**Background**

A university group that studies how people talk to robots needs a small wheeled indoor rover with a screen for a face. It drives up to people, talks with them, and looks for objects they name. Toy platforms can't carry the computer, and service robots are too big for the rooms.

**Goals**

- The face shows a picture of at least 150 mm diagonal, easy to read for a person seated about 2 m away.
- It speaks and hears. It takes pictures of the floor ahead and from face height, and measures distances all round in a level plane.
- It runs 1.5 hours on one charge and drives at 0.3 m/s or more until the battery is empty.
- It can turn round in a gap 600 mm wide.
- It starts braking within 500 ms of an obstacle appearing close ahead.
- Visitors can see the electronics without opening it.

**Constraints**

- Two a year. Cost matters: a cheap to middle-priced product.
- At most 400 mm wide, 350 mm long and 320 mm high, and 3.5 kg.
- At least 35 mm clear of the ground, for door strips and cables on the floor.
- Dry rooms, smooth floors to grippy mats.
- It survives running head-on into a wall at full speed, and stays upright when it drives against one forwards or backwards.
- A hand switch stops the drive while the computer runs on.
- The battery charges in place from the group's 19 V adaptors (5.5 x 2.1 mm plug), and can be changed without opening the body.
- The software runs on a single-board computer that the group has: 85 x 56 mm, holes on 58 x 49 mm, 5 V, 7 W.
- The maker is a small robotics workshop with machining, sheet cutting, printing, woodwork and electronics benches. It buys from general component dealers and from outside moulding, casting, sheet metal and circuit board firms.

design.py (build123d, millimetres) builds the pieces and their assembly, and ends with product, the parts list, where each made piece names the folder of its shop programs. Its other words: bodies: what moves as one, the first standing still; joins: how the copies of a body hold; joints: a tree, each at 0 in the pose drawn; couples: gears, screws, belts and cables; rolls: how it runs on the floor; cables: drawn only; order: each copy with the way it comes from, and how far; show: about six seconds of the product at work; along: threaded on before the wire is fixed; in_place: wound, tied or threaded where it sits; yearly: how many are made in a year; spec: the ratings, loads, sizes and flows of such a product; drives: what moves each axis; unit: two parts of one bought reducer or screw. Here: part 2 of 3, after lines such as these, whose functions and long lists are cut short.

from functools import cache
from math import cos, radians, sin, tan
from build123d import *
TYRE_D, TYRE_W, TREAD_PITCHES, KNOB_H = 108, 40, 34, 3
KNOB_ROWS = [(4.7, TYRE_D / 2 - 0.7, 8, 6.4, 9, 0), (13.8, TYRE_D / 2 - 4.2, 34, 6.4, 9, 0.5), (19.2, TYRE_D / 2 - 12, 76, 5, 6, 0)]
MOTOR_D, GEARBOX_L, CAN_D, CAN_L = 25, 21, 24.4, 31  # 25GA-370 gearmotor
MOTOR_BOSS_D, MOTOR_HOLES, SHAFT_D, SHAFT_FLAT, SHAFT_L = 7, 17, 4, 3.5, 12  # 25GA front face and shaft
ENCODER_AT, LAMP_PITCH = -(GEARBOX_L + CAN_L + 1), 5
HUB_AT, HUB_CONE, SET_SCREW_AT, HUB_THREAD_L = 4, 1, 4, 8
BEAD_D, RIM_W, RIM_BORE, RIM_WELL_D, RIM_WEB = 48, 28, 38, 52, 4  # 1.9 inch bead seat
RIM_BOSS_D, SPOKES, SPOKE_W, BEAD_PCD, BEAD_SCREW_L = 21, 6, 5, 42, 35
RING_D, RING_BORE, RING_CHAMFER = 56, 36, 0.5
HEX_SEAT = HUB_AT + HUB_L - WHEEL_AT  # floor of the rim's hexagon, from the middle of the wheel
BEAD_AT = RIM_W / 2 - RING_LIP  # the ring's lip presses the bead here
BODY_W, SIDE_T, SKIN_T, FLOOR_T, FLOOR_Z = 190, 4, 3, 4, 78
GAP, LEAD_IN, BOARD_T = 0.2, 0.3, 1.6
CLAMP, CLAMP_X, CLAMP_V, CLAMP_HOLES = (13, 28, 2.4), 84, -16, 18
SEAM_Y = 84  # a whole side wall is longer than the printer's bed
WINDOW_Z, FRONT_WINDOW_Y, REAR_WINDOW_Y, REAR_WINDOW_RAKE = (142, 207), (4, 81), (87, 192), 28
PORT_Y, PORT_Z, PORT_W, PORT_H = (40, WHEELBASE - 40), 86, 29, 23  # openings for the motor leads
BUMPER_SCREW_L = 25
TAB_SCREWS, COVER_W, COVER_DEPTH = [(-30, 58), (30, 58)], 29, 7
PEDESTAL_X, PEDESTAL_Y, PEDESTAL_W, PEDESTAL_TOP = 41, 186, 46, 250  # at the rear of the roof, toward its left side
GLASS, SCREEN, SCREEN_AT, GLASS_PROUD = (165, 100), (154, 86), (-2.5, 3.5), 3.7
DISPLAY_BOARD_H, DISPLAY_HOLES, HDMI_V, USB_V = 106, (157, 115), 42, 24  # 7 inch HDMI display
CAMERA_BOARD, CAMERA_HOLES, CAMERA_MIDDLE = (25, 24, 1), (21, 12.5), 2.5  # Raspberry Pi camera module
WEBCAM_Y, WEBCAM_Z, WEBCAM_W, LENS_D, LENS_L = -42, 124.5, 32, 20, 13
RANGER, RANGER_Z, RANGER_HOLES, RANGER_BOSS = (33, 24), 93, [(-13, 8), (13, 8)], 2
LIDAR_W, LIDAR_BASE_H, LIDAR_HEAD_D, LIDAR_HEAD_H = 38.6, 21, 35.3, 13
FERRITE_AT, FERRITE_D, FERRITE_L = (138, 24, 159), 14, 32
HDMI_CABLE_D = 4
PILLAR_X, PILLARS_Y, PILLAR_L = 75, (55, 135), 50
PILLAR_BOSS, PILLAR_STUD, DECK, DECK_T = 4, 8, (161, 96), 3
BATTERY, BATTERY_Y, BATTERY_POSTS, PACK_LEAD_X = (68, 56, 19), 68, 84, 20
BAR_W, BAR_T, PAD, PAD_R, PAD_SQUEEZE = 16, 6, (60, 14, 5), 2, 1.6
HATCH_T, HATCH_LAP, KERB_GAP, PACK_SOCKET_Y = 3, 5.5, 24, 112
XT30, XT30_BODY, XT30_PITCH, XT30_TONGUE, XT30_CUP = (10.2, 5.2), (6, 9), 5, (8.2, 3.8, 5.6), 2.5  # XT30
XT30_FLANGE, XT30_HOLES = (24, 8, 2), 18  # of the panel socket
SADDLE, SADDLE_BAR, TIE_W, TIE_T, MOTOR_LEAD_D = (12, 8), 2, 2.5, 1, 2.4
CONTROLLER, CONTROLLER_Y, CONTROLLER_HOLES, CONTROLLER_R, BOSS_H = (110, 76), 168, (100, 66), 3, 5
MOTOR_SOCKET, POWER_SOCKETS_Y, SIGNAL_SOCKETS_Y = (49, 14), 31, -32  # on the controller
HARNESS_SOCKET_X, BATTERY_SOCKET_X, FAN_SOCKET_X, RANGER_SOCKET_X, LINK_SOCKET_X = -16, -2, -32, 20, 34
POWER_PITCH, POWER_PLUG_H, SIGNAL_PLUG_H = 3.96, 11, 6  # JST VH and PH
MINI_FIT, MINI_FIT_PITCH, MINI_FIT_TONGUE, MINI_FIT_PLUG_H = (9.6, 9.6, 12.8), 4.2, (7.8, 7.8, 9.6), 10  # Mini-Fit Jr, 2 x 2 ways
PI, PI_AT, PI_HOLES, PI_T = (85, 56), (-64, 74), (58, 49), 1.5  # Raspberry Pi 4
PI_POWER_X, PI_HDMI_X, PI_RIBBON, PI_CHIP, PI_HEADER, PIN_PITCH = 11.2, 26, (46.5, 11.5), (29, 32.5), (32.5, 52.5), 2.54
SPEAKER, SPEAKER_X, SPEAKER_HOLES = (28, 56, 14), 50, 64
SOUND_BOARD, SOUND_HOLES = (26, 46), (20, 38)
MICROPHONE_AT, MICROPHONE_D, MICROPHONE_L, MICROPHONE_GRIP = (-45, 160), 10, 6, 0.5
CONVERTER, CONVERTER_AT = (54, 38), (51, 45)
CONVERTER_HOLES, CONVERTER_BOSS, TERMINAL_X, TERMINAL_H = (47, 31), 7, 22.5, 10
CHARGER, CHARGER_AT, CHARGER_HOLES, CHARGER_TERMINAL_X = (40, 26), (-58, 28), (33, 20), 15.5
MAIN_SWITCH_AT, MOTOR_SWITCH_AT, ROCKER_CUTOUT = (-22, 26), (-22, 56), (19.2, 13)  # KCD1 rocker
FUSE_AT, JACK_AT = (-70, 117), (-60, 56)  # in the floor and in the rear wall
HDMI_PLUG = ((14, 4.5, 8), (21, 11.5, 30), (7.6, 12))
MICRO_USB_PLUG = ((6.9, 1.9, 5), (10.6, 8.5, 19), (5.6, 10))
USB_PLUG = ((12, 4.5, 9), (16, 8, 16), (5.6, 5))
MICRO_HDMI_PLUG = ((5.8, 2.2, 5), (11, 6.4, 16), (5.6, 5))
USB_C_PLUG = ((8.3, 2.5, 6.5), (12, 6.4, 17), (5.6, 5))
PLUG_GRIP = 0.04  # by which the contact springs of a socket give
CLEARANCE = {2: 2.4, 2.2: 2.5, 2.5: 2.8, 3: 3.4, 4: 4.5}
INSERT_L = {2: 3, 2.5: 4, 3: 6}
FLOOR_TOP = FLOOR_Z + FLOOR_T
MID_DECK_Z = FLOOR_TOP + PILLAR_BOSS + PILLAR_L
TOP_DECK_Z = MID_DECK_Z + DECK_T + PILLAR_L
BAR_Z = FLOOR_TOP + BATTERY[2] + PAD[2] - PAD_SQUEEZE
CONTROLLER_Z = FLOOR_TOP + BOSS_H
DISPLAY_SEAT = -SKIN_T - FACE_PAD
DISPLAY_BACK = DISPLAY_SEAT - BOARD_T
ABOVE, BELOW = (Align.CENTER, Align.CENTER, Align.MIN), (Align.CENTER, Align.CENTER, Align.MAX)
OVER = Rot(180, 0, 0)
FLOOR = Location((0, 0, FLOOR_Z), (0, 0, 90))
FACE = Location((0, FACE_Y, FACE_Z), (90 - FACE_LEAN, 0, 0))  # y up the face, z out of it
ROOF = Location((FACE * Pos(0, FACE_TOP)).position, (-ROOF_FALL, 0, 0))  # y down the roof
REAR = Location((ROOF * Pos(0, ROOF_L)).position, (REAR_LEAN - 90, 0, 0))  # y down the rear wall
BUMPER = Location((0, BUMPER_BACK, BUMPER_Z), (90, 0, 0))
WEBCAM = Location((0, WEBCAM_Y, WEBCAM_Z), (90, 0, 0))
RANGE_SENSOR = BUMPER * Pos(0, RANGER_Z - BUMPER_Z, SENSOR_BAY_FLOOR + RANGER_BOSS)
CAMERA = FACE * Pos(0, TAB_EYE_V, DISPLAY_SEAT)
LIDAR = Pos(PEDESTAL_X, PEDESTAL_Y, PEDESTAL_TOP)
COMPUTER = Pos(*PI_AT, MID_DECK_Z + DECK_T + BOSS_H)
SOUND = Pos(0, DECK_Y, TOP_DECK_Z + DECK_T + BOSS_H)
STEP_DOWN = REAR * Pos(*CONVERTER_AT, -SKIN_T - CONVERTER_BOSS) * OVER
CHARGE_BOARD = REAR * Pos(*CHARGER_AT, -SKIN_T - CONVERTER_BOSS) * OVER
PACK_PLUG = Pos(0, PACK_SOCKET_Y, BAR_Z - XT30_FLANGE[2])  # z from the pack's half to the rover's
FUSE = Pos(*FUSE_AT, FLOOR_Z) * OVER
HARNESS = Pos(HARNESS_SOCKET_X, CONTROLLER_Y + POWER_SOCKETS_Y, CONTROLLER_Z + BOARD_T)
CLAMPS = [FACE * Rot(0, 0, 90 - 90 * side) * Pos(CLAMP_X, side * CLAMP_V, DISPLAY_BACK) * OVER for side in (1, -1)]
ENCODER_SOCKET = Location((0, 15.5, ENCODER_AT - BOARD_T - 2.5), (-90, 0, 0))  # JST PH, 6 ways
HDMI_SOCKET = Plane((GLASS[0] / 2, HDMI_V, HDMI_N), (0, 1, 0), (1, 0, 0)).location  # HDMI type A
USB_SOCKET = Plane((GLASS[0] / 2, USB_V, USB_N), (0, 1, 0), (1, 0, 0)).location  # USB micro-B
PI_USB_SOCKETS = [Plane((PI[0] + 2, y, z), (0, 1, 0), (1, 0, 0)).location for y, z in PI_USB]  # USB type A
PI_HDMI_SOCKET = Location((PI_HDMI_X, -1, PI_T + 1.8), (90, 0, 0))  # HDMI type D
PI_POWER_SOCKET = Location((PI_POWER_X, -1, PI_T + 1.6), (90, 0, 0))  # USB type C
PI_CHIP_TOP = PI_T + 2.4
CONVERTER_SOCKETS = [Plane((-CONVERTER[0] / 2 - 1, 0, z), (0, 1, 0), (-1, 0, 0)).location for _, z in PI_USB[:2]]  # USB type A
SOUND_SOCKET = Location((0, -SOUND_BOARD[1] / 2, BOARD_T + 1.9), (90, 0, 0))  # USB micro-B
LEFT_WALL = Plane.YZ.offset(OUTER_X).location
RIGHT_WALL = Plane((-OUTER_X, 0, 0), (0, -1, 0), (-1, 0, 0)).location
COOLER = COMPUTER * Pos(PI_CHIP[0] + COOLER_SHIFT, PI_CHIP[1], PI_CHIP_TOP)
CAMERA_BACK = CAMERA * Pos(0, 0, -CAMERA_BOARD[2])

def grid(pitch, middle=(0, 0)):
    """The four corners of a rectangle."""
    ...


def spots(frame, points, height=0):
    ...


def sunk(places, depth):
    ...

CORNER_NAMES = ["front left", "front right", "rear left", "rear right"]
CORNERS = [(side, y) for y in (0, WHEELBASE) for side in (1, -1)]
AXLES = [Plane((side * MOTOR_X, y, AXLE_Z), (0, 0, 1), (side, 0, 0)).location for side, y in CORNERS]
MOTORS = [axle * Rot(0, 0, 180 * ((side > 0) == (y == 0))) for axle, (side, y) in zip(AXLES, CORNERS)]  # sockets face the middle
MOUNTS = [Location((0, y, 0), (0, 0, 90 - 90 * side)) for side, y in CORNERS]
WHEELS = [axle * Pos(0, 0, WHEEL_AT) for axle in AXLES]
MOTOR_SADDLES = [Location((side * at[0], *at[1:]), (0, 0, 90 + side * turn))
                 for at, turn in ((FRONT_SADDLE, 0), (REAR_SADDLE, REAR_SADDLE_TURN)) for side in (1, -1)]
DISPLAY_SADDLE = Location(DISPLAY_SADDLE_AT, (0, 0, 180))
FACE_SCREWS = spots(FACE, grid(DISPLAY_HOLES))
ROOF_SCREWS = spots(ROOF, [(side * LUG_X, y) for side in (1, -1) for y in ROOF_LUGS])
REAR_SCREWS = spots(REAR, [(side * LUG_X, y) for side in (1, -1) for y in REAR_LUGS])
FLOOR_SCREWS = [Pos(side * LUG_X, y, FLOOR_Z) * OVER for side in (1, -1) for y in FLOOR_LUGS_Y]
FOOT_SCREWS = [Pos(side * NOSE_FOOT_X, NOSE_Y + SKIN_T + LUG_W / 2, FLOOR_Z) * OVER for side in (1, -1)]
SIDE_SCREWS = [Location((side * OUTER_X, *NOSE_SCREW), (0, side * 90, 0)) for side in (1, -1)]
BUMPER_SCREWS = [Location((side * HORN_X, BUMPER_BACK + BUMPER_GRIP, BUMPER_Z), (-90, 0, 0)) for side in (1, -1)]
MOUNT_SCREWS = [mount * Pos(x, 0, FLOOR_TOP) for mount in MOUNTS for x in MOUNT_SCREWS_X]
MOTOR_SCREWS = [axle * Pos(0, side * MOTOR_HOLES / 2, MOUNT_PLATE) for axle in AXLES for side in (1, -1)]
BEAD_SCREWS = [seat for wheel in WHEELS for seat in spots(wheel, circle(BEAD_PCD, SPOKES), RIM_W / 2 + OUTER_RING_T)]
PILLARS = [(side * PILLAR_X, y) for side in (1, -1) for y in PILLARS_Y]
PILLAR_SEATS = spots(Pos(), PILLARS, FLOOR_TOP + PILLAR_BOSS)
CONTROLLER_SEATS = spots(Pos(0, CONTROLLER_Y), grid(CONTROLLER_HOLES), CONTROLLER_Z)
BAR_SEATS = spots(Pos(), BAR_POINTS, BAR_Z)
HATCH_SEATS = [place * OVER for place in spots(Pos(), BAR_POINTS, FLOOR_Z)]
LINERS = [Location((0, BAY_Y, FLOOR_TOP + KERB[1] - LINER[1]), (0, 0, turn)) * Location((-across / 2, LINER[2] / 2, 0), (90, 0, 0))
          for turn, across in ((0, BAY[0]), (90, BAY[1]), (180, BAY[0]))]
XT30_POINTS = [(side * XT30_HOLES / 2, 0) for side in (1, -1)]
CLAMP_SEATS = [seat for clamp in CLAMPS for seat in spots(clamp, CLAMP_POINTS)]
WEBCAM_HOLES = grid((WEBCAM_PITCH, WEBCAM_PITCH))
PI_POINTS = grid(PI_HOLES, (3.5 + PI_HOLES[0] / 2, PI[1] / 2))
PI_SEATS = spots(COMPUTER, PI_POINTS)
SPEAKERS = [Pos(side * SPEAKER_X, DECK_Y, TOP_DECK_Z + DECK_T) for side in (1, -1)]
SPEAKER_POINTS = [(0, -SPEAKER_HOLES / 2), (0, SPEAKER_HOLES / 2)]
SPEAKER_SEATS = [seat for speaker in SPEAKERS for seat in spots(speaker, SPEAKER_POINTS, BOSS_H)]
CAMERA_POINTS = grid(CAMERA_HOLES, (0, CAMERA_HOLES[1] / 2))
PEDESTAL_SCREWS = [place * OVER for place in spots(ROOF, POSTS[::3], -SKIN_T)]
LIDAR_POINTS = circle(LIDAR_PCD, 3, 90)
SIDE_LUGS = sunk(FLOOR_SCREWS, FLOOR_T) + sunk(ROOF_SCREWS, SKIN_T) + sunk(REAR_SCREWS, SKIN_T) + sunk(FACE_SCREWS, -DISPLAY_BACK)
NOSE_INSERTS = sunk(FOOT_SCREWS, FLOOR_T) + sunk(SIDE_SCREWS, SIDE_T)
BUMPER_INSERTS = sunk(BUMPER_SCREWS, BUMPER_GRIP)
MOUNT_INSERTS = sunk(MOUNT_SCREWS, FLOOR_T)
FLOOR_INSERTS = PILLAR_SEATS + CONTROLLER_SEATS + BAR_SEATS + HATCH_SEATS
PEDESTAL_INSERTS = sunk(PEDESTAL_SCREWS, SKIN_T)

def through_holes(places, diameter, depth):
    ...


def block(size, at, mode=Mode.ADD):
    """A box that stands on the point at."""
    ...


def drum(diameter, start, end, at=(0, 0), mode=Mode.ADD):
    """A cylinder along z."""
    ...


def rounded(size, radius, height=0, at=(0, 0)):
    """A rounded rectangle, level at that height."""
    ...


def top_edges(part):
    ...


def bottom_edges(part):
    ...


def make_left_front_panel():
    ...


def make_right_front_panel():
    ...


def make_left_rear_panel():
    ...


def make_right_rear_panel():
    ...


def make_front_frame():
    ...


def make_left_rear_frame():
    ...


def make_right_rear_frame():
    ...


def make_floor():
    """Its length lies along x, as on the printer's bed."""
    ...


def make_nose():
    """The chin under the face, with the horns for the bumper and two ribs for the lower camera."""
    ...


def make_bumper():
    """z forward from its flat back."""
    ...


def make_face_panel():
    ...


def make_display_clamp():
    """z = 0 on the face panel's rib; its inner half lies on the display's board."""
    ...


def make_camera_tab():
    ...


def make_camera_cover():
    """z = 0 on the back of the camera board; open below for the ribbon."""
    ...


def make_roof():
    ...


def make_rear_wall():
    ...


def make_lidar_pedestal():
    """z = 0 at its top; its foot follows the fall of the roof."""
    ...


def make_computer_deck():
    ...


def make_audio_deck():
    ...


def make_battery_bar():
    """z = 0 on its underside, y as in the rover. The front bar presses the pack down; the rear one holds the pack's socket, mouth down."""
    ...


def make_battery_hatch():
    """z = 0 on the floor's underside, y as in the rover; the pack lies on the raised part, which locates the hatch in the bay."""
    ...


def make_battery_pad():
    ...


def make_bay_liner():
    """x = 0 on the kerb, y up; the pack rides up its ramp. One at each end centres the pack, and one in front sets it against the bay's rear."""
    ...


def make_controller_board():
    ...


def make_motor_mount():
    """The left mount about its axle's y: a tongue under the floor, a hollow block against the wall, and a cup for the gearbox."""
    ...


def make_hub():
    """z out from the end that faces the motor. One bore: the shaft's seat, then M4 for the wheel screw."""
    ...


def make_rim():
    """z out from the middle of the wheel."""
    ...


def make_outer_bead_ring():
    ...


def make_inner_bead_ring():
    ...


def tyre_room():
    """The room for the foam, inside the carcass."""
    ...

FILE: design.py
def make_tyre():
    crown, flank, seat, well, bead = TYRE_D / 2 - KNOB_H, TYRE_W / 2 - 1.7, BEAD_D / 2, RIM_WELL_D / 2, RING_D / 2 + 0.5
    clamped = BEAD_AT + 0.4  # the ring squeezes the bead by 0.4
    with BuildPart() as tyre:
        with BuildSketch(Plane.XZ):
            with BuildLine():
                for side in (1, -1):
                    Polyline((well, 0), (well, side * (BEAD_AT - 3.5)), (seat, side * (BEAD_AT - 1.5)), (seat, side * clamped), (bead, side * clamped))
                    ThreePointArc((bead, side * clamped), (37, side * flank), (crown - 3, side * (flank - 5.3)))
                ThreePointArc((crown - 3, flank - 5.3), (crown, 0), (crown - 3, 5.3 - flank))
            make_face()
        revolve()
        revolve(tyre_room(), mode=Mode.SUBTRACT)
        knobs = []
        for across, radius, tilt, length, width, stagger in KNOB_ROWS:
            with BuildSketch() as top:
                Polygon((0, -width / 2), (length / 2, -width / 5), (length / 2, width / 5), (0, width / 2), (-length / 2, width / 5), (-length / 2, -width / 5), align=None)
            knob = extrude(top.sketch, -KNOB_H - 1.2, mode=Mode.PRIVATE)
            for side in (1, -1):
                place = Plane((radius, 0, side * across), (0, 1, 0), (cos(radians(tilt)), 0, side * sin(radians(tilt)))).location
                knobs += [Rot(0, 0, 360 * (k + stagger + side / 4 + 0.1) / TREAD_PITCHES) * place * knob for k in range(TREAD_PITCHES)]
        add(knobs)
    return tyre.part


def make_tyre_foam():
    with BuildPart() as foam:
        revolve(tyre_room())
    return foam.part


def make_gearmotor_case():
    """z out from the face of the gearbox."""
    tail = -GEARBOX_L - CAN_L
    with BuildPart() as case:
        drum(MOTOR_D, 0, -GEARBOX_L)
        chamfer(case.edges().filter_by(GeomType.CIRCLE), LEAD_IN)
        drum(CAN_D, -GEARBOX_L, tail)
        drum(MOTOR_BOSS_D, 0, 2.5)
        drum(MOTOR_BOSS_D, tail, ENCODER_AT)
        drum(MOTOR_D - 2, -5, 2 - GEARBOX_L, mode=Mode.SUBTRACT)  # gear room
        drum(16, -GEARBOX_L - 2, tail + 2, mode=Mode.SUBTRACT)  # between the magnets
        drum(SHAFT_D + 0.04, 2.5, -5, mode=Mode.SUBTRACT)
        drum(2.06, -GEARBOX_L + 2, ENCODER_AT, mode=Mode.SUBTRACT)
        through_holes([(0, MOTOR_HOLES / 2), (0, -MOTOR_HOLES / 2)], 3, 4.5)
    return case.part


def make_gearmotor_shaft():
    with BuildPart() as shaft:
        drum(SHAFT_D - 0.02, SHAFT_L, -10)
        chamfer(top_edges(shaft), LEAD_IN)
        drum(13, -5.1, -8)  # last wheel of the gear train
        drum(6, 2.6, 3.1)  # retaining ring
        block((2, SHAFT_D, SHAFT_L), (SHAFT_FLAT - SHAFT_D / 2 + 1, 0, HUB_AT), Mode.SUBTRACT)
    return shaft.part


def make_gearmotor_rotor():
    with BuildPart() as rotor:
        drum(2, -10.3, ENCODER_AT - 6)
        drum(4.5, -10.3, 2.1 - GEARBOX_L)  # pinion
        drum(15.4, -GEARBOX_L - 4, -GEARBOX_L - 22)  # three-pole armature
        with Locations((0, 0, -GEARBOX_L - 13)), PolarLocations(6, 3):
            Box(5, 2, 18, mode=Mode.SUBTRACT)
        drum(5, -GEARBOX_L - 22, 2.1 - GEARBOX_L - CAN_L)  # commutator
        drum(13, ENCODER_AT - 3, ENCODER_AT - 6)  # encoder magnet
    return rotor.part


def make_encoder_board():
    with BuildPart() as board:
        drum(CAN_D, ENCODER_AT, ENCODER_AT - BOARD_T)
        block((14, 10, BOARD_T), (0, 10.5, ENCODER_AT - BOARD_T))
        drum(3, ENCODER_AT, ENCODER_AT - BOARD_T, mode=Mode.SUBTRACT)
        block((14, 7.5, 5), ENCODER_SOCKET * Pos(0, 0, -3.75) * Rot(90, 0, 0) * Pos(0, 0, -2.5))
        block((12.6, 3.6, 5), ENCODER_SOCKET * Pos(0, 0, -5), Mode.SUBTRACT)
        with Locations((0, 0, ENCODER_AT - BOARD_T)), PolarLocations(8.3, 2, 225, 180):
            Box(1.6, 4, 4, align=BELOW)  # Hall sensors
    return board.part


def make_encoder_lamp():
    """Two green lights on one foot."""
    with BuildPart() as lamp:
        with Locations((0, -10, ENCODER_AT - BOARD_T)):
            Box(LAMP_PITCH, 1.6, 0.5, align=BELOW)
            with GridLocations(LAMP_PITCH, 0, 2, 1):
                Box(3, 2.4, 3, align=BELOW)
        fillet(lamp.edges().group_by(Axis.Z)[0], 0.8)
    return lamp.part


def make_display():
    """Bezel, back and driver board of the display, in the frame of the face."""
    with BuildPart() as display:
        block((*GLASS, GLASS_PROUD - DISPLAY_SEAT), (0, 0, DISPLAY_SEAT))
        chamfer(top_edges(display), LEAD_IN)
        block((*SCREEN, 3), (*SCREEN_AT, GLASS_PROUD - 3), Mode.SUBTRACT)
        with BuildSketch(Plane.XY.offset(DISPLAY_BACK)):
            Rectangle(GLASS[0], DISPLAY_BOARD_H)
            with GridLocations(DISPLAY_HOLES[0], 0, 2, 1):
                RectangleRounded(GLASS[0] - DISPLAY_HOLES[0], DISPLAY_HOLES[1] + 9, 3)
        extrude(amount=BOARD_T)
        through_holes(grid(DISPLAY_HOLES), 3.2, -DISPLAY_BACK)
        edge = GLASS[0] / 2
        for size, at in (((11, 15.4, 6.4), (edge - 5.5, HDMI_V)), ((6, 8.4, 3.8), (edge - 3, USB_V)), ((5, 9, 3), (edge - 2.5, 4)),
                         ((14, 14, 1.6), (35, 20)), ((30, 6, 2), (0, -30)), ((7, 7, 4), (-30, 25))):  # sockets, switch, chips
            block(size, (*at, DISPLAY_BACK - size[2]))
        block((14, 4.5, 8), HDMI_SOCKET * Pos(0, 0, -8), Mode.SUBTRACT)
        block((6.9, 1.9, 5), USB_SOCKET * Pos(0, 0, -5), Mode.SUBTRACT)
    return display.part


def make_display_panel():
    with BuildPart() as panel:
        block((*SCREEN, 3), (*SCREEN_AT, GLASS_PROUD - 3))
    return panel.part


def make_upper_camera():
    """z = 0 on the front of its board, on the axis of the lens."""
    thickness = CAMERA_BOARD[2]
    with BuildPart() as camera:
        extrude(rounded(CAMERA_BOARD, 2, 0, (0, CAMERA_MIDDLE)), -thickness)
        block((8.5, 8.5, 2.8), (0, 0, 0))
        block((6, 5, 1.2), (0, 6, 0))  # the sensor's flex and its plug
        block((9, 4.5, 2), (0, 10.5, 0))
        drum(7.4, 2.8, 5.5)
        drum(3, 5.5, 4.9, mode=Mode.SUBTRACT)
        block((21, 5.5, 2.6), (0, CAMERA_MIDDLE - CAMERA_BOARD[1] / 2 + 2.75, -thickness - 2.6))  # ribbon socket
        through_holes(CAMERA_POINTS, 2.3, thickness)
    return camera.part


def make_lower_camera():
    """z = 0 on the back of its board."""
    front = BOARD_T + LENS_L
    with BuildPart() as camera:
        drum(LENS_D, front - 8, front)
        chamfer(top_edges(camera), 0.8)
        with Locations((0, 0, front)):
            Cone(3.5, LENS_D / 2 - 2, 2.5, align=BELOW, mode=Mode.SUBTRACT)
        with Locations((0, 0, front - 6)):
            Sphere(5)
        drum(15, BOARD_T, front - 8)
        block((17, 17, 3.5), (0, 0, BOARD_T))
        extrude(rounded((WEBCAM_W, WEBCAM_W), 2), BOARD_T)
        block((9, 4, 4), (0, -6, -4))  # lead socket
        through_holes(WEBCAM_HOLES, 2.4, BOARD_T)
    return camera.part


def make_range_sensor():
    """z = 0 on the back of its board; the header points down past the bumper."""
    low = -RANGER[1] / 2
    with BuildPart() as sensor:
        extrude(rounded(RANGER, 2.5), BOARD_T)
        block((6.4, 3, 1.6), (0, 2, BOARD_T))
        for x in (-2, 2):
            drum(1.4, BOARD_T + 1.6, BOARD_T + 1.3, (x, 2), Mode.SUBTRACT)
        for size, at in (((3, 1.6, 1.1), (-10, 1)), ((3, 1.6, 1.1), (10, 1)), ((2, 1.2, 0.9), (-6, 7)), ((2, 1.2, 0.9), (6, 7)), ((3, 3, 1), (11, -5))):
            block(size, (*at, BOARD_T))
        with Locations((0, -4, BOARD_T)), GridLocations(3, 0, 5, 1):
            Box(1.2, 2, 0.7, align=ABOVE)
        block((6 * PIN_PITCH, PIN_PITCH, PIN_PITCH), (0, low + PIN_PITCH / 2, BOARD_T))
        with Locations((0, low - 3, BOARD_T + PIN_PITCH / 2)), GridLocations(PIN_PITCH, 0, 6, 1):
            Box(0.64, 6, 0.64)
        block((6, 4, 3), (0, 0, -3))  # JST SH socket
        through_holes(RANGER_HOLES, 2.4, BOARD_T)
    return sensor.part


def make_lidar_base():
    with BuildPart() as base:
        extrude(rounded((LIDAR_W, LIDAR_W), 3.5), LIDAR_BASE_H)
        chamfer(top_edges(base), 0.8)
        drum(10.1, LIDAR_BASE_H, 8, mode=Mode.SUBTRACT)  # spindle
        block((7.5, 3.5, 3), (0, 0, -3))  # JST ZH socket
        through_holes(LIDAR_POINTS, 2.5, 6)
    return base.part


def make_lidar_head():
    bottom = LIDAR_BASE_H + 0.3
    with BuildPart() as head:
        drum(LIDAR_HEAD_D, bottom, bottom + LIDAR_HEAD_H)
        fillet(top_edges(head), 1.5)
        drum(10, 8.1, bottom)
        with BuildSketch(Plane.XZ.offset(LIDAR_HEAD_D / 2 - 2.5)):  # window of emitter and receiver
            with Locations((0, bottom + LIDAR_HEAD_H / 2)):
                SlotOverall(15, 6.5)
        extrude(amount=3, mode=Mode.SUBTRACT)
        with BuildSketch(Plane.XZ.offset(LIDAR_HEAD_D / 2 - 2.5)):
            with Locations((0, bottom + LIDAR_HEAD_H / 2)), GridLocations(8, 0, 2, 1):
                Circle(2.5)
        extrude(amount=0.8)
    return head.part


def make_computer():
    """From a corner of the board's underside."""
    with BuildPart() as computer:
        extrude(rounded(PI, 3, 0, (PI[0] / 2, PI[1] / 2)), PI_T)
        for size, at in (((17.5, 14.5, 16), (78.25, 9)), ((17.5, 14.5, 16), (78.25, 27)), ((21, 16, 13.5), (76.5, 45.75)), ((9, 7.5, 3.2), (PI_POWER_X, 2.75)),
                         ((7.6, 7.5, 3.6), (PI_HDMI_X, 2.75)), ((7.6, 7.5, 3.6), (39.5, 2.75)), ((6.5, 13, 6), (54, 5.5)), ((2.6, 22, 5.5), PI_RIBBON),
                         ((15, 15, PI_CHIP_TOP - PI_T), PI_CHIP), ((10, 14, 1), (46, 33)), ((11, 13, 1.6), (12, 42)), ((20 * PIN_PITCH, 5, 2.5), PI_HEADER)):
            block(size, (*at, PI_T))
        with Locations((*PI_HEADER, PI_T + 2.5)), GridLocations(PIN_PITCH, PIN_PITCH, 20, 2):
            Box(0.64, 0.64, 6, align=ABOVE)
        block((15, 11, 1.4), (5, PI[1] / 2, -1.4))  # memory card
        for socket in PI_USB_SOCKETS:
            block((12, 4.5, 9), socket * Pos(0, 0, -9), Mode.SUBTRACT)
        block((5.8, 2.2, 5), PI_HDMI_SOCKET * Pos(0, 0, -5), Mode.SUBTRACT)
        block(USB_C_PLUG[0], PI_POWER_SOCKET * Pos(0, 0, -USB_C_PLUG[0][2]), Mode.SUBTRACT)
        block((12, 12, 10), (83, 45.75, PI_T + 1.5), Mode.SUBTRACT)
        through_holes(PI_POINTS, 2.7, PI_T)
    return computer.part


def make_heat_sink():
    with BuildPart() as sink:
        block((30, 30, 2), (0, 0, 0))
        with GridLocations(4.1, 0, 8, 1):
            Box(1.3, 30, 8, align=ABOVE)
    return sink.part


def make_fan():
    with BuildPart() as fan:
        extrude(rounded((30, 30), 3, 8), 7)
        drum(28, 8, 15, mode=Mode.SUBTRACT)
        drum(13, 8.5, 15)
        with Locations((0, 0, 14.5)), PolarLocations(10.25, 3):
            Box(9, 1.6, 1)
        with Locations((0, 0, 11.2)), PolarLocations(9.6, 7):
            Box(7.4, 5, 0.6, rotation=(45, 0, 0))
        through_holes(spots(Pos(), grid((24, 24)), 8), 2.8, 7)
    return fan.part


def make_battery():
    with BuildPart() as pack:
        block(BATTERY, (0, 0, 0))
        fillet(pack.edges().filter_by(Axis.X), 8)
    return pack.part


def make_converter():
    with BuildPart() as converter:
        extrude(rounded(CONVERTER, 2), BOARD_T)
        block((12, 12, 7), (3, -3, BOARD_T))
        block((9, 10, 4.5), (2, 11, BOARD_T))
        for x in (-10, 14):
            drum(8, BOARD_T, BOARD_T + 10, (x, -13))
        block((7.6, 10.2, TERMINAL_H), (TERMINAL_X, 0, BOARD_T))
        block((17.5, 14.5, 16), (7.75 - CONVERTER[0] / 2, 0, BOARD_T))  # twin USB socket
        for socket in CONVERTER_SOCKETS:
            block(USB_PLUG[0], socket * Pos(0, 0, -USB_PLUG[0][2]), Mode.SUBTRACT)
        through_holes(grid(CONVERTER_HOLES), 3.2, BOARD_T)
    return converter.part


def make_charger():
    with BuildPart() as charger:
        extrude(rounded(CHARGER, 2), BOARD_T)
        block((10, 10, 5), (3, 5, BOARD_T))
        block((5, 6, 1.8), (-6, 5, BOARD_T))
        for x in (-5, 5):
            drum(6.3, BOARD_T, BOARD_T + 7.7, (x, -7))
        for side in (1, -1):
            block((7.6, 10.2, TERMINAL_H), (side * CHARGER_TERMINAL_X, 0, BOARD_T))
        through_holes(grid(CHARGER_HOLES), 3.2, BOARD_T)
    return charger.part


def make_speaker():
    with BuildPart() as speaker:
        extrude(rounded(SPEAKER, 3), SPEAKER[2])
        with BuildSketch(Plane.XY.offset(SPEAKER[2])):
            SlotOverall(SPEAKER[1] - 10, SPEAKER[0] - 6, rotation=90)
        extrude(amount=-2.5, taper=45, mode=Mode.SUBTRACT)
        extrude(rounded((8, SPEAKER_HOLES + 8), 3, BOSS_H), 2.5)
        through_holes(spots(Pos(), SPEAKER_POINTS, BOSS_H), 3.2, 2.5)
    return speaker.part


def make_sound_board():
    with BuildPart() as board:
        extrude(rounded(SOUND_BOARD, 2), BOARD_T)
        block((8.4, 6, 3.8), (0, 3 - SOUND_BOARD[1] / 2, BOARD_T))
        block((6.9, 1.9, 5), SOUND_SOCKET * Pos(0, 0, -5), Mode.SUBTRACT)
        block((7, 7, 1.4), (0, -6, BOARD_T))
        block((4, 10, 1.6), (0, 7, BOARD_T))
        for size, at in (((4.5, 6, 6), (9, 8)), ((4.5, 6, 6), (-9, 8)), ((6, 4.5, 6), (0, 19))):  # JST PH for speakers and microphone
            block(size, (*at, BOARD_T))
        through_holes(grid(SOUND_HOLES), 2.4, BOARD_T)
    return board.part


def make_microphone():
    with BuildPart() as microphone:
        drum(MICROPHONE_D, 0, -MICROPHONE_L - 1)
        chamfer(top_edges(microphone), 0.5)
    return microphone.part


def make_rocker_switch():
    with BuildPart() as switch:
        block((21, 15, 2), (0, 0, 0))
        block((19, 12.7, 11), (0, 0, -11))
        with BuildSketch(Plane.XZ):
            Polygon((-8.3, 2), (8.3, 2), (8.3, 5), (0, 3), (-8.3, 2.2), align=None)
        extrude(amount=5, both=True)
        for x in (-3.5, 3.5):
            block((0.8, 4.8, 6), (x, 0, -17))
    return switch.part


def make_fuse_holder():
    with BuildPart() as holder:
        drum(15, 0, 3)
        drum(11, 3, 9)
        drum(12, 0, -11)
        drum(9, -11, -24)
        block((0.6, 4, 6), (0, 0, -30))
        block((0.6, 4, 4), (4.6, 0, -26))
    return holder.part


def make_charge_socket():
    with BuildPart() as socket:
        drum(10, 0, 2)
        drum(8, 0, -8)
        drum(6.5, -8, -13)
        drum(5.6, 2, -7, mode=Mode.SUBTRACT)
        drum(2, 0, -7)
    return socket.part


def plug(tongue, grip, boot):
    """z out of the socket's mouth: the tongue inside, then the grip and a ribbed boot (diameter, length)."""
    with BuildPart() as part:
        block((tongue[0] + PLUG_GRIP, tongue[1] + PLUG_GRIP, tongue[2] + 1), (0, 0, -tongue[2]))
        start, waist = grip[2] + 1, 0.45 * grip[2]
        extrude(rounded(grip, grip[1] / 3, 1), waist - 1)
        loft([rounded(grip, grip[1] / 3, waist), rounded((boot[0] + 2, boot[0] + 0.4), grip[1] / 3, start)])
        drum(boot[0] - 1.4, start, start + boot[1])
        for k in range(int(boot[1] / 2.4)):
            drum(boot[0] - 0.2 * k, start + 1 + 2.4 * k, start + 2.4 * (k + 1))
    return part.part


def make_hdmi_plug():
    return plug(*HDMI_PLUG)


def make_micro_usb_plug():
    return plug(*MICRO_USB_PLUG)


def make_usb_plug():
    return plug(*USB_PLUG)


def make_micro_hdmi_plug():
    return plug(*MICRO_HDMI_PLUG)


def make_usb_c_plug():
    return plug(*USB_C_PLUG)


def pack_connector(length):
    """Half of the pack's connector, with its two solder cups; z from its mating face."""
    with BuildPart() as half:
        extrude(rounded(XT30, 0.6), length)
        for side in (1, -1):
            drum(2.6, length, length + XT30_CUP, (side * XT30_PITCH / 2, 0))
    return half.part


def make_pack_plug():
    width, height, length = XT30_TONGUE
    with BuildPart() as half:
        add(pack_connector(XT30_BODY[0]))
        block((width + PLUG_GRIP, height + PLUG_GRIP, length), (0, 0, -length))
    return half.part


def make_pack_socket():
    with BuildPart() as half:
        add(pack_connector(XT30_BODY[1]))
        extrude(rounded(XT30_FLANGE, 2), XT30_FLANGE[2])
        block(XT30_TONGUE, (0, 0, 0), Mode.SUBTRACT)
        through_holes(XT30_POINTS, CLEARANCE[2.2], XT30_FLANGE[2])
    return half.part


@cache
def make_cable_tie(bundle):
    """Drawn tight round a saddle's bar and the leads on it, and cut off at its head."""
    with BuildPart() as tie:
        with BuildSketch(Plane.YZ):
            with Locations((0, (bundle - SADDLE_BAR) / 2)):
                RectangleRounded(SADDLE[1] + 2 * TIE_T, bundle + SADDLE_BAR + 2 * TIE_T, TIE_T)
                Rectangle(SADDLE[1], bundle + SADDLE_BAR, mode=Mode.SUBTRACT)
        extrude(amount=TIE_W / 2, both=True)
        block((4.5, 4, 3.5), (0, SADDLE[1] / 2 - 1, bundle))
    return tie.part


def make_motor_plug():
    with BuildPart() as housing:
        block((12.6 + PLUG_GRIP, 3.6 + PLUG_GRIP, 5), (0, 0, -5))
        block((13.8, 4.5, 2), (0, 0, 0))
    return housing.part


def make_harness_socket():
    """z = 0 on the controller; the latch's catch faces the rear wall."""
    with BuildPart() as socket:
        block(MINI_FIT, (0, 0, 0))
        block((3.4, 1.4, 3), (0, MINI_FIT[1] / 2 + 0.7, MINI_FIT[2] - 4))
        block(MINI_FIT_TONGUE, (0, 0, MINI_FIT[2] - MINI_FIT_TONGUE[2]), Mode.SUBTRACT)
    return socket.part


def make_harness_plug():
    """z = 0 at the socket's mouth. The hook of its latch is left off"""
    width, depth, length = MINI_FIT_TONGUE
    with BuildPart() as housing:
        block((width + PLUG_GRIP, depth + PLUG_GRIP, length), (0, 0, -length))
        block((*MINI_FIT[:2], MINI_FIT_PLUG_H), (0, 0, 0))
        block((4, 2, 2), (0, MINI_FIT[1] / 2 + 1, 2))
        block((4, 1.2, MINI_FIT_PLUG_H + 4), (0, MINI_FIT[1] / 2 + 2.2, -5))
    return housing.part


def make_ferrite():
    with BuildPart() as ferrite:
        Cylinder(FERRITE_D / 2 - 0.7, FERRITE_L)
        fillet(ferrite.edges().filter_by(GeomType.CIRCLE), 2)
        for k in range(-3, 4):
            drum(FERRITE_D, 3.8 * k - 1, 3.8 * k + 1)
        Hole(HDMI_CABLE_D / 2 + 0.1)
    return ferrite.part


# ---------------------------------------------------------------- fasteners
def hex_socket(across, top, depth):
    with BuildSketch(Plane.XY.offset(top)) as key:
        RegularPolygon(across / 2, 6, major_radius=False)
    extrude(key.sketch, -depth, mode=Mode.SUBTRACT)


@cache
def make_button_screw(size, length):
    """ISO 7380"""
    head, high = 1.9 * size, 0.55 * size
    with BuildPart() as screw:
        with BuildSketch(Plane.XZ):
            with BuildLine():
                Polyline((0.4 * size, high), (0, high), (0, -length), (size / 2, -length), (size / 2, 0), (head / 2, 0), (head / 2, 0.25))
                SagittaArc((head / 2, 0.25), (0.4 * size, high), -0.1 * size)
            make_face()
        revolve()
        hex_socket(0.63 * size, high, 0.35 * size)
    return screw.part


@cache
def make_cap_screw(size, length):
    """ISO 4762"""
    with BuildPart() as screw:
        drum(1.5 * size + 1 - 0.25 * (size < 3), 0, size)
        drum(size, 0, -length)
        hex_socket(size - 0.5, size, 0.55 * size)
    return screw.part


@cache
def make_countersunk_screw(length):
    """ISO 10642 M3"""
    with BuildPart() as screw:
        Cone(1.5, 3.36, 1.86, align=BELOW)
        drum(3, -1.86, -length)
        hex_socket(2, 0, 1.3)
    return screw.part


@cache
def make_tapping_screw(size, length):
    with BuildPart() as screw:
        drum(1.9 * size, 0, 0.83 * size)
        fillet(top_edges(screw), 0.3 * size)
        drum(size, 0, 0.8 * size - length)
        with Locations((0, 0, -length)):
            Cone(0.1 * size, size / 2, 0.8 * size, align=ABOVE)
        for slot in ((size, 0.5, 1), (0.5, size, 1)):
            block(slot, (0, 0, 0.83 * size - 1), Mode.SUBTRACT)
    return screw.part


def make_set_screw():
    with BuildPart() as screw:
        drum(3, 0, -4)
        chamfer(bottom_edges(screw), 0.35)
        hex_socket(1.5, 0, 1.5)
    return screw.part


def make_washer():
    with BuildPart() as washer:
        drum(9, 0, 0.8)
        Hole(4.3 / 2)
    return washer.part


@cache
def make_insert(size):
    with BuildPart() as insert:
        drum(size + 1, 0, -INSERT_L[size])
        Hole(size / 2)
    return insert.part


def make_nut(size, across, height):
    with BuildPart() as nut:
        with BuildSketch():
            RegularPolygon(across / 2, 6, major_radius=False)
            Circle(size / 2, mode=Mode.SUBTRACT)
        extrude(amount=height)
    return nut.part


def make_pillar():
    with BuildPart() as pillar:
        with BuildSketch():
            RegularPolygon(5.5 / 2, 6, major_radius=False)
        extrude(amount=PILLAR_L)
        drum(3, 0, -PILLAR_STUD)
        drum(3, PILLAR_L, PILLAR_L - PILLAR_STUD, mode=Mode.SUBTRACT)
    return pillar.part


if __name__ == "__main__":
    front_frame, mount, hub, rim, tyre, foam = make_front_frame(), make_motor_mount(), make_hub(), make_rim(), make_tyre(), make_tyre_foam()
    outer_ring, inner_ring, set_screw, washer = make_outer_bead_ring(), make_inner_bead_ring(), make_set_screw(), make_washer()
    case, shaft, rotor, encoder, lamp = make_gearmotor_case(), make_gearmotor_shaft(), make_gearmotor_rotor(), make_encoder_board(), make_encoder_lamp()
    pillar, speaker, rocker, motor_plug, usb_plug = make_pillar(), make_speaker(), make_rocker_switch(), make_motor_plug(), make_usb_plug()
    micro_usb_plug, insert, clamp, liner = make_micro_usb_plug(), make_insert(3), make_display_clamp(), make_bay_liner()
    assembly = Compound(children=[
        FLOOR * make_floor(),  # Floor-1
        Location() * make_left_front_panel(),  # Left front panel-1
        Location() * make_right_front_panel(),  # Right front panel-1
        Location() * make_left_rear_panel(),  # Left rear panel-1
        Location() * make_right_rear_panel(),  # Right rear panel-1
        LEFT_WALL * front_frame,  # Front frame-1
        RIGHT_WALL * Pos(-sum(FRONT_WINDOW_Y), 0) * front_frame,  # Front frame-2
        LEFT_WALL * make_left_rear_frame(),  # Left rear frame-1
        RIGHT_WALL * make_right_rear_frame(),  # Right rear frame-1
        Location() * make_nose(),  # Nose-1
        BUMPER * make_bumper(),  # Bumper-1
        FACE * make_face_panel(),  # Face panel-1
        *[place * clamp for place in CLAMPS],  # Display clamp
        FACE * make_camera_tab(),  # Camera tab-1
        CAMERA_BACK * make_camera_cover(),  # Camera cover-1
        ROOF * make_roof(),  # Roof-1
        REAR * make_rear_wall(),  # Rear wall-1
        LIDAR * make_lidar_pedestal(),  # Lidar pedestal-1
        Pos(0, 0, MID_DECK_Z) * make_computer_deck(),  # Computer deck-1
        Pos(0, 0, TOP_DECK_Z) * make_audio_deck(),  # Audio deck-1
        Pos(0, 0, BAR_Z) * make_battery_bar(),  # Battery bar-1
        Pos(0, BATTERY_Y, BAR_Z - PAD[2]) * make_battery_pad(),  # Battery pad-1
        *[place * liner for place in LINERS],  # Bay liner
        Pos(0, 0, FLOOR_Z) * make_battery_hatch(),  # Battery hatch-1
        Pos(0, CONTROLLER_Y, CONTROLLER_Z) * make_controller_board(),  # Controller board-1
        *[place * mount for place in MOUNTS],  # Motor mount
        *[place * case for place in MOTORS],  # Gearmotor case
        *[place * shaft for place in AXLES],  # Gearmotor shaft
        *[place * rotor for place in MOTORS],  # Gearmotor rotor
        *[place * encoder for place in MOTORS],  # Encoder board
        *[place * lamp for place in MOTORS],  # Encoder lamp
        *[place * ENCODER_SOCKET * motor_plug for place in MOTORS],  # Motor plug
        *[place * Pos(0, 0, HUB_AT) * hub for place in AXLES],  # Hub
        *[place * Location((SHAFT_FLAT - SHAFT_D / 2 + 4, 0, HUB_AT + SET_SCREW_AT), (0, 90, 0)) * set_screw for place in AXLES],  # Set screw
        *[place * rim for place in WHEELS],  # Rim
        *[place * tyre for place in WHEELS],  # Tyre
        *[place * foam for place in WHEELS],  # Tyre foam
        *[place * Pos(0, 0, RIM_W / 2) * outer_ring for place in WHEELS],  # Outer bead ring
        *[place * OVER * Pos(0, 0, RIM_W / 2) * inner_ring for place in WHEELS],  # Inner bead ring
        *[place * make_cap_screw(2.5, BEAD_SCREW_L) for place in BEAD_SCREWS],  # Bead screw
        *[place * Pos(0, 0, HEX_SEAT + RIM_WEB) * washer for place in WHEELS],  # Wheel washer
        *[place * Pos(0, 0, HEX_SEAT + RIM_WEB + 0.8) * make_button_screw(4, 12) for place in WHEELS],  # Wheel screw
        FACE * make_display(),  # Display-1
        FACE * make_display_panel(),  # Display panel-1
        CAMERA * make_upper_camera(),  # Upper camera-1
        WEBCAM * make_lower_camera(),  # Lower camera-1
        RANGE_SENSOR * make_range_sensor(),  # Range sensor-1
        LIDAR * make_lidar_base(),  # Lidar base-1

        LIDAR * make_lidar_head(),  # Lidar head-1
        COMPUTER * make_computer(),  # Computer-1
        COOLER * make_heat_sink(),  # Heat sink-1
        COOLER * make_fan(),  # Fan-1
        Pos(0, BATTERY_Y, FLOOR_TOP) * make_battery(),  # Battery-1
        STEP_DOWN * make_converter(),  # Converter-1
        CHARGE_BOARD * make_charger(),  # Charger-1
        SOUND * make_sound_board(),  # Sound board-1
        *[place * speaker for place in SPEAKERS],  # Speaker
        ROOF * Pos(*MICROPHONE_AT, -SKIN_T) * make_microphone(),  # Microphone-1
        REAR * Pos(*MAIN_SWITCH_AT) * rocker,  # Main switch-1
        REAR * Pos(*MOTOR_SWITCH_AT) * rocker,  # Motor stop switch-1
        FUSE * make_fuse_holder(),  # Fuse holder-1
        Pos(*FUSE_AT, FLOOR_TOP) * make_nut(12, 18, 6),  # Fuse holder nut-1
        REAR * Pos(*JACK_AT) * make_charge_socket(),  # Charge socket-1
        REAR * Pos(*JACK_AT, -SKIN_T) * OVER * make_nut(8, 13, 4),  # Socket nut-1
        FACE * HDMI_SOCKET * make_hdmi_plug(),  # HDMI plug-1
        FACE * USB_SOCKET * micro_usb_plug,  # Micro USB plug-1
        SOUND * SOUND_SOCKET * micro_usb_plug,  # Micro USB plug-2
        *[COMPUTER * socket * usb_plug for socket in PI_USB_SOCKETS],  # USB plug
        *[STEP_DOWN * socket * usb_plug for socket in CONVERTER_SOCKETS],  # USB plug
        COMPUTER * PI_HDMI_SOCKET * make_micro_hdmi_plug(),  # Micro HDMI plug-1
        COMPUTER * PI_POWER_SOCKET * make_usb_c_plug(),  # USB C plug-1
        PACK_PLUG * OVER * make_pack_plug(),  # Pack plug-1
        PACK_PLUG * make_pack_socket(),  # Pack socket-1
        *[place * make_cable_tie(MOTOR_LEAD_D) for place in MOTOR_SADDLES],  # Motor lead tie
        DISPLAY_SADDLE * make_cable_tie(HDMI_CABLE_D),  # Display lead tie-1
        HARNESS * make_harness_socket(),  # Harness socket-1
        HARNESS * Pos(0, 0, MINI_FIT[2]) * make_harness_plug(),  # Harness plug-1
        Pos(*FERRITE_AT) * make_ferrite(),  # Ferrite-1
        *[place * pillar for place in PILLAR_SEATS + spots(Pos(), PILLARS, MID_DECK_Z + DECK_T)],  # Pillar
        *[place * insert for place in SIDE_LUGS],  # Panel insert
        *[place * insert for place in NOSE_INSERTS],  # Nose insert
        *[place * insert for place in BUMPER_INSERTS],  # Bumper insert
        *[place * insert for place in MOUNT_INSERTS],  # Mount insert
        *[place * insert for place in FLOOR_INSERTS],  # Floor insert
        *[place * insert for place in PEDESTAL_INSERTS],  # Pedestal insert
        *[place * make_insert(2.5) for place in PI_SEATS],  # Deck insert
        *[place * OVER * make_insert(2) for place in spots(FACE, TAB_SCREWS)],  # Tab insert
        *[place * make_button_screw(3, 12) for place in FACE_SCREWS],  # Face screw
        *[place * make_button_screw(3, 8) for place in ROOF_SCREWS],  # Roof screw
        *[place * make_button_screw(3, 8) for place in REAR_SCREWS],  # Rear screw
        *[place * make_button_screw(3, 10) for place in FLOOR_SCREWS],  # Floor screw
        *[place * make_button_screw(3, 10) for place in FOOT_SCREWS],  # Nose screw
        *[place * make_countersunk_screw(10) for place in SIDE_SCREWS],  # Side screw
        *[place * make_cap_screw(3, BUMPER_SCREW_L) for place in BUMPER_SCREWS],  # Bumper screw
        *[place * make_button_screw(3, 10) for place in MOUNT_SCREWS],  # Mount screw
        *[place * make_countersunk_screw(6) for place in MOTOR_SCREWS],  # Motor screw
        *[place * make_button_screw(3, 8) for place in sunk(CONTROLLER_SEATS, -BOARD_T)],  # Controller screw
        *[place * make_button_screw(3, 12) for place in sunk(BAR_SEATS, -BAR_T)],  # Bar screw
        *[place * make_button_screw(3, 8) for place in sunk(HATCH_SEATS, -HATCH_T)],  # Hatch screw
        *[place * make_button_screw(3, 8) for place in spots(Pos(), PILLARS, TOP_DECK_Z + DECK_T)],  # Deck screw
        *[place * make_button_screw(3, 8) for place in PEDESTAL_SCREWS],  # Pedestal screw
        *[place * make_cap_screw(2.5, 6) for place in sunk(PI_SEATS, -PI_T)],  # Computer screw
        *[place * OVER * make_cap_screw(2.5, 8) for place in spots(LIDAR, LIDAR_POINTS, -SKIN_T)],  # Lidar screw
        *[place * OVER * make_cap_screw(2, 8) for place in spots(FACE, TAB_SCREWS, DISPLAY_SEAT)],  # Tab screw
        *[place * OVER * make_tapping_screw(2.2, 13) for place in spots(CAMERA_BACK, CAMERA_POINTS, -COVER_DEPTH)],  # Cover screw
        *[place * make_tapping_screw(2.2, 6.5) for place in spots(WEBCAM, WEBCAM_HOLES, BOARD_T)],  # Camera screw
        *[place * make_tapping_screw(2.2, 6.5) for place in spots(RANGE_SENSOR, RANGER_HOLES, BOARD_T)],  # Sensor screw
        *[place * make_tapping_screw(2.2, 6.5) for place in spots(SOUND, grid(SOUND_HOLES), BOARD_T)],  # Sound board screw
        *[place * make_tapping_screw(2.2, 6.5) for place in sunk(CLAMP_SEATS, -CLAMP[2])],  # Clamp screw
        *[place * make_tapping_screw(2.2, 6.5) for place in spots(PACK_PLUG * OVER, XT30_POINTS)],  # Socket screw
        *[place * make_tapping_screw(2.9, 9.5) for place in sunk(SPEAKER_SEATS, -2.5)],  # Speaker screw
        *[place * make_tapping_screw(2.9, 9.5) for place in spots(STEP_DOWN, grid(CONVERTER_HOLES), BOARD_T)],  # Converter screw
        *[place * make_tapping_screw(2.9, 9.5) for place in spots(CHARGE_BOARD, grid(CHARGER_HOLES), BOARD_T)],  # Charger screw
    ])

# ---------------------------------------------------------------- product
BLACK, ORANGE = "#1c1c1e plastic", "#f26a14 plastic"
GEARMOTOR = "25GA-370 DC motor 12 V 3.6 W with 78:1 spur gearbox and Hall encoder, 77 rpm"
WHEEL = "1.9 inch beadlock wheel for a 12 mm hexagon, with its 108 x 40 crawler tyre and foam fitted"
DISPLAY = "7 inch HDMI display 1024 x 600, 5 V 2.5 W"
SCANNER = "LD06 360 degree lidar with brushless motor, 5 V 0.9 W"
COOLER_KIT = "cooler for Raspberry Pi: heat sink with thermal tape and 30 mm fan 5 V 0.5 W"


def made(name, finish, material="PETG", **more):
    return {name: {"folder": name.lower().replace(" ", "_"), "material": material, "finish": finish, **more}}


def bought(name, unit, finish, material, grams, **more):
    return {name: {"bought": unit, "finish": finish, "material": material, "grams": grams, **more}}


def standard(part, finish, *names):
    return {name: {"bought": part, "finish": finish} for name in names}


def thread(d, pitch, start, end, male=False):
    return {"male": male, "d": d, "pitch": pitch, "from": list(start), "to": list(end)}


def copies(name, count, first=1):
    return [f"{name}-{first + k}" for k in range(count)]


def outward(place):
    return [round(v, 4) for v in place.z_axis.direction]


def put(names, way, travel=40):
    """A step of the assembly; way is a direction, or a place whose z the pieces come from."""
    return {"put": [names] if isinstance(names, str) else names, "from": outward(way) if isinstance(way, Location) else list(way), "travel": travel}


def group(name, *steps):
    return {"group": name, "steps": list(steps)}


def first(*names):
    return {"put": list(names)}


UP, DOWN, LEFT, RIGHT, BACK, FRONT = (0, 0, 1), (0, 0, -1), (1, 0, 0), (-1, 0, 0), (0, 1, 0), (0, -1, 0)
PANELS = {"Left front panel-1": "Front frame-1", "Right front panel-1": "Front frame-2", "Left rear panel-1": "Left rear frame-1", "Right rear panel-1": "Right rear frame-1"}
PANEL_INSERTS = [(f"Panel insert-{k + 1}", f"{'Left' if place.position.X > 0 else 'Right'} {'front' if place.position.Y < SEAM_Y else 'rear'} panel-1", place)
                 for k, place in enumerate(SIDE_LUGS)]


def panel_steps(panel):
    return group(panel[:-2].lower(), first(panel), *[put(name, place, 10) for name, host, place in PANEL_INSERTS if host == panel],
                 put(PANELS[panel], LEFT if panel.startswith("Left") else RIGHT, 10))


def drive_steps(k):
    n, axle = k + 1, AXLES[k]
    return group(f"{CORNER_NAMES[k]} drive", first(f"Motor mount-{n}"), put(copies("Mount insert", 2, 2 * k + 1), UP, 10),
                 put([f"{part}-{n}" for part in ("Gearmotor case", "Gearmotor shaft", "Gearmotor rotor", "Encoder board", "Encoder lamp")], axle * OVER, 90),
                 put(copies("Motor screw", 2, 2 * k + 1), axle, 15), put(f"Hub-{n}", axle, 20), put(f"Set screw-{n}", UP, 8))


def wheel_parts(k):
    return [f"{part}-{k + 1}" for part in ("Rim", "Tyre", "Tyre foam", "Outer bead ring", "Inner bead ring")] + copies("Bead screw", SPOKES, SPOKES * k + 1)


def wheel_body(k):
    return [f"{part}-{k + 1}" for part in ("Gearmotor shaft", "Hub", "Set screw", "Wheel washer", "Wheel screw")] + wheel_parts(k)


def led(names, *path):
    """A step with several straight moves, from the piece's place outward."""
    return {"put": [names] if isinstance(names, str) else names, "path": [list(move) for move in path]}


def via(point, way, frame=Location()):
    """A point of a cable and its heading there, both in that frame."""
    start, ahead = (frame * Pos(*point)).position, (frame * Pos(*point) * Pos(*way)).position
    return ["frame", [round(v, 2) for v in start], [round(v, 3) for v in (ahead - start).normalized()]]


def cable(d, colour, *through):
    return {"d": d, "finish": f"{colour} rubber", "through": list(through)}


def boot(kind):
    """Where the cable leaves a plug."""
    _, grip, (_, length) = kind
    return 0, 0, 1 + grip[2] + length


def controller_socket(x, y, height):
    return via((x, CONTROLLER_Y + y, CONTROLLER_Z + BOARD_T + height), DOWN)


def harness_way(column, row):
    """Where a wire enters the rear wall's plug: (1, 1) fused pack, (-1, 1) ground, (1, -1) switched pack, (-1, -1) motor supply."""
    return via((column * MINI_FIT_PITCH / 2, row * MINI_FIT_PITCH / 2, MINI_FIT[2] + MINI_FIT_PLUG_H), DOWN, HARNESS)


def rocker_tag(switch, side, way):
    return via((switch[0] + side * 3.5, switch[1], -17), way, REAR)


def pack_cup(side, half):
    """A solder cup on the pack's (0) or the rover's (1) half of the connector; plus is side -1."""
    return via((side * XT30_PITCH / 2, 0, (2 * half - 1) * (XT30_BODY[half] + XT30_CUP)), UP, PACK_PLUG)


def converter_input(pole, way):
    return via((TERMINAL_X, 2.5 * pole, BOARD_T + TERMINAL_H), way, STEP_DOWN)


def charger_terminal(end, pole, way):
    """The charger's input (end -1) or output (end 1)."""
    return via((end * CHARGER_TERMINAL_X, 2.5 * pole, BOARD_T + TERMINAL_H), way, CHARGE_BOARD)


def over_saddle(top, aside, d):
    return [via((end * SADDLE[0] / 2, aside, d / 2), LEFT, top) for end in (-1, 1)]


def motor_lead(k, d, colour, strand):
    """One of three strands that run side by side from a motor, through the wall's opening, to the controller."""
    side, y = CORNERS[k]
    inward, port = (1, PORT_Y[0]) if y == 0 else (-1, PORT_Y[1])
    apart = 2.2 * strand * side * inward
    socket = MOTORS[k] * ENCODER_SOCKET * Pos(0, 0, 2)
    inside = over_saddle(MOTOR_SADDLES[k], -2.2 * strand, d)
    if y == 0:
        inside.append(via((side * (54 + apart), 138, 108 + apart), (-0.2 * side, 1, 0)))
    return cable(d, colour, via((0, 0, -2 * apart), (0, inward, 0), Pos(socket.position)),
                 via((side * 80, y + inward * (30 + apart), 56 - apart), (side, 0, 0.3)), via((side * 108, y + inward * (26 + apart), 84), (0, 0.1 * inward, 1)),
                 via((side * 94, port - inward * (1 - apart), 96), (-side, 0.3 * inward, 0)), *inside,
                 controller_socket(side * MOTOR_SOCKET[0], -inward * MOTOR_SOCKET[1] + inward * 2 * apart, SIGNAL_PLUG_H))


FERRITE = Pos(*FERRITE_AT)
PACK = Pos(PACK_LEAD_X, BATTERY_Y + BATTERY[1] / 2, FLOOR_TOP + BATTERY[2] / 2)
POWER_WIRE_D = 2.4  # 1.3 mm2
CABLES = [
    # Each motor's two power wires, with its encoder's four cores between them
    *[motor_lead(k, *strand) for k in range(4) for strand in ((1.4, "red", -1), (MOTOR_LEAD_D, "black", 0), (1.4, "white", 1))],
    # The pack's own leads lie in a loop in the plug bay, long enough to lay the pack beside the opening
    cable(POWER_WIRE_D, "red", via((1.4, 0, 0), BACK, PACK), via((19, 117, 91), (-0.6, 1, 0)), via((-16, 123.5, 85), RIGHT), via((-28, 112, 82), FRONT),
          via((-16, 100.5, 80.5), LEFT), pack_cup(-1, 0)),
    cable(POWER_WIRE_D, "black", via((-1.4, 0, 0), BACK, PACK), via((16.5, 115, 89), (-0.6, 1, -0.3)), via((-15, 121, 85), RIGHT), via((-25.5, 110, 84.5), FRONT),
          via((-13, 99, 81.5), LEFT), pack_cup(1, 0)),
    # From the pack's socket to the controller, plus by way of the fuse
    cable(POWER_WIRE_D, "red", pack_cup(-1, 1), via((-16, 112, 126), RIGHT), via((-56, 116, 122), RIGHT), via((0, 0, -30), UP, FUSE)),
    cable(POWER_WIRE_D, "red", via((4.6, 0, -26), DOWN, FUSE), via((-60, 129, 116), (0.6, 1, 0)), via((-20, 170, 112), (1, 1, 0)), via((-5, 188, 111), (0.2, 1, 0)),
          controller_socket(BATTERY_SOCKET_X - POWER_PITCH / 2, POWER_SOCKETS_Y, POWER_PLUG_H)),
    cable(POWER_WIRE_D, "black", pack_cup(1, 1), via((2.5, 124, 125), BACK), via((0, 187, 111), BACK),
          controller_socket(BATTERY_SOCKET_X + POWER_PITCH / 2, POWER_SOCKETS_Y, POWER_PLUG_H)),
    # The rear wall's four wires to its plug, each with slack to stand the wall 80 mm off
    cable(POWER_WIRE_D, "red", rocker_tag(MAIN_SWITCH_AT, -1, DOWN), via((-30, 160, 170), (0, -0.6, -1)), via((-22, 156, 138), (0.3, 0.3, -1)), via((-14, 186, 128), BACK), harness_way(1, 1)),
    cable(POWER_WIRE_D, "red", rocker_tag(MOTOR_SWITCH_AT, 1, DOWN), via((-14, 162, 152), FRONT), via((-12, 148, 137), DOWN), via((-14, 164, 123), BACK), via((-14, 185, 123), BACK), harness_way(1, -1)),
    cable(POWER_WIRE_D, "red", rocker_tag(MOTOR_SWITCH_AT, -1, DOWN), via((-33, 162, 150), (-0.3, -1, 0)), via((-34, 148, 136), DOWN), via((-27, 164, 123), (0.4, 1, 0)), via((-19, 185, 123), (0.2, 1, 0)),
          harness_way(-1, -1)),
    cable(POWER_WIRE_D, "black", converter_input(-1, UP), via((66, 172, 148), (-0.5, -0.3, -1)), via((24, 172, 133), RIGHT), via((-8, 186, 133), (-1, 1, 0)), harness_way(-1, 1)),
    # On the rear wall: main switch to motor stop switch and converter; charge socket to charger, and charger to the pack's side of the main switch
    cable(POWER_WIRE_D, "red", rocker_tag(MAIN_SWITCH_AT, 1, DOWN), via((-18, 177, 168), DOWN), rocker_tag(MOTOR_SWITCH_AT, 1, UP)),
    cable(POWER_WIRE_D, "red", rocker_tag(MAIN_SWITCH_AT, 1, DOWN), via((-4, 180, 185), LEFT), via((60, 176, 176), (1, 0, -0.2)), converter_input(1, DOWN)),
    *[cable(1.8, colour, via((JACK_AT[0] + 2 * pole, JACK_AT[1], -13), DOWN, REAR), via((-67 + pole, 179 - 2 * pole, 166), (-0.4, 0, 1)), charger_terminal(-1, pole, DOWN))
      for pole, colour in ((1, "red"), (-1, "black"))],
    cable(1.8, "red", charger_terminal(1, 1, UP), via((-34, 183, 183), LEFT), rocker_tag(MAIN_SWITCH_AT, -1, UP)),
    cable(POWER_WIRE_D, "black", charger_terminal(1, -1, UP), via((-28, 171, 176), (1, -0.3, 0)), via((58, 176, 160), LEFT), converter_input(-1, DOWN)),
    # The computer's USB-C lead from the converter; it and the display's have the same slack as the wall's wires
    cable(3.5, "black", via(boot(USB_PLUG), UP, STEP_DOWN * CONVERTER_SOCKETS[1]), via((-12, 176, 164), FRONT), via((-30, 150, 178), RIGHT),
          via((-56, 176, 154), (-0.15, 0.1, -1)), via((-62, 160, 134), (-0.2, -1, 0)), via((-66, 144, 153), (-0.05, -0.1, 1)), via((-68, 120, 170), FRONT),
          via((-72, 92, 165), (-0.2, -1, -0.3)), via((-84, 54, 153), (0, -1, -0.2)), via((-68, 35, 148), LEFT), via(boot(USB_C_PLUG), DOWN, COMPUTER * PI_POWER_SOCKET)),
    # Serial link, lidar, fan and range sensor
    cable(2.5, "grey", via(boot(USB_PLUG), UP, COMPUTER * PI_USB_SOCKETS[2]), via((57, 104, 137), (0, 0.3, -1)), via((42, 124, 118), (-0.7, 1, -0.5)),
          controller_socket(LINK_SOCKET_X, SIGNAL_SOCKETS_Y, SIGNAL_PLUG_H)),
    cable(2.5, "black", via((0, 0, -3), DOWN, LIDAR), via((PEDESTAL_X, PEDESTAL_Y, 210), DOWN), via((66, 176, 192), (1, -0.6, -0.2)), via((62, 152, 182), (-1, -0.6, -0.4)),
          via((52, 136, 170), (0.3, -1, -0.4)), via((64, 114, 161), (0, -1, -0.2)), via(boot(USB_PLUG), DOWN, COMPUTER * PI_USB_SOCKETS[3])),
    *[cable(1, colour, via((8 + side, 14, 15), UP, COOLER), via((-30 + side, 132, 168), (0, 1, -0.4)), via((-44 + side, 147, 140), DOWN), via((-36 + side, 141, 118), (0.4, -0.3, -1)),
            controller_socket(FAN_SOCKET_X + 1.25 * side, SIGNAL_SOCKETS_Y, SIGNAL_PLUG_H)) for side, colour in ((-1, "red"), (1, "black"))],
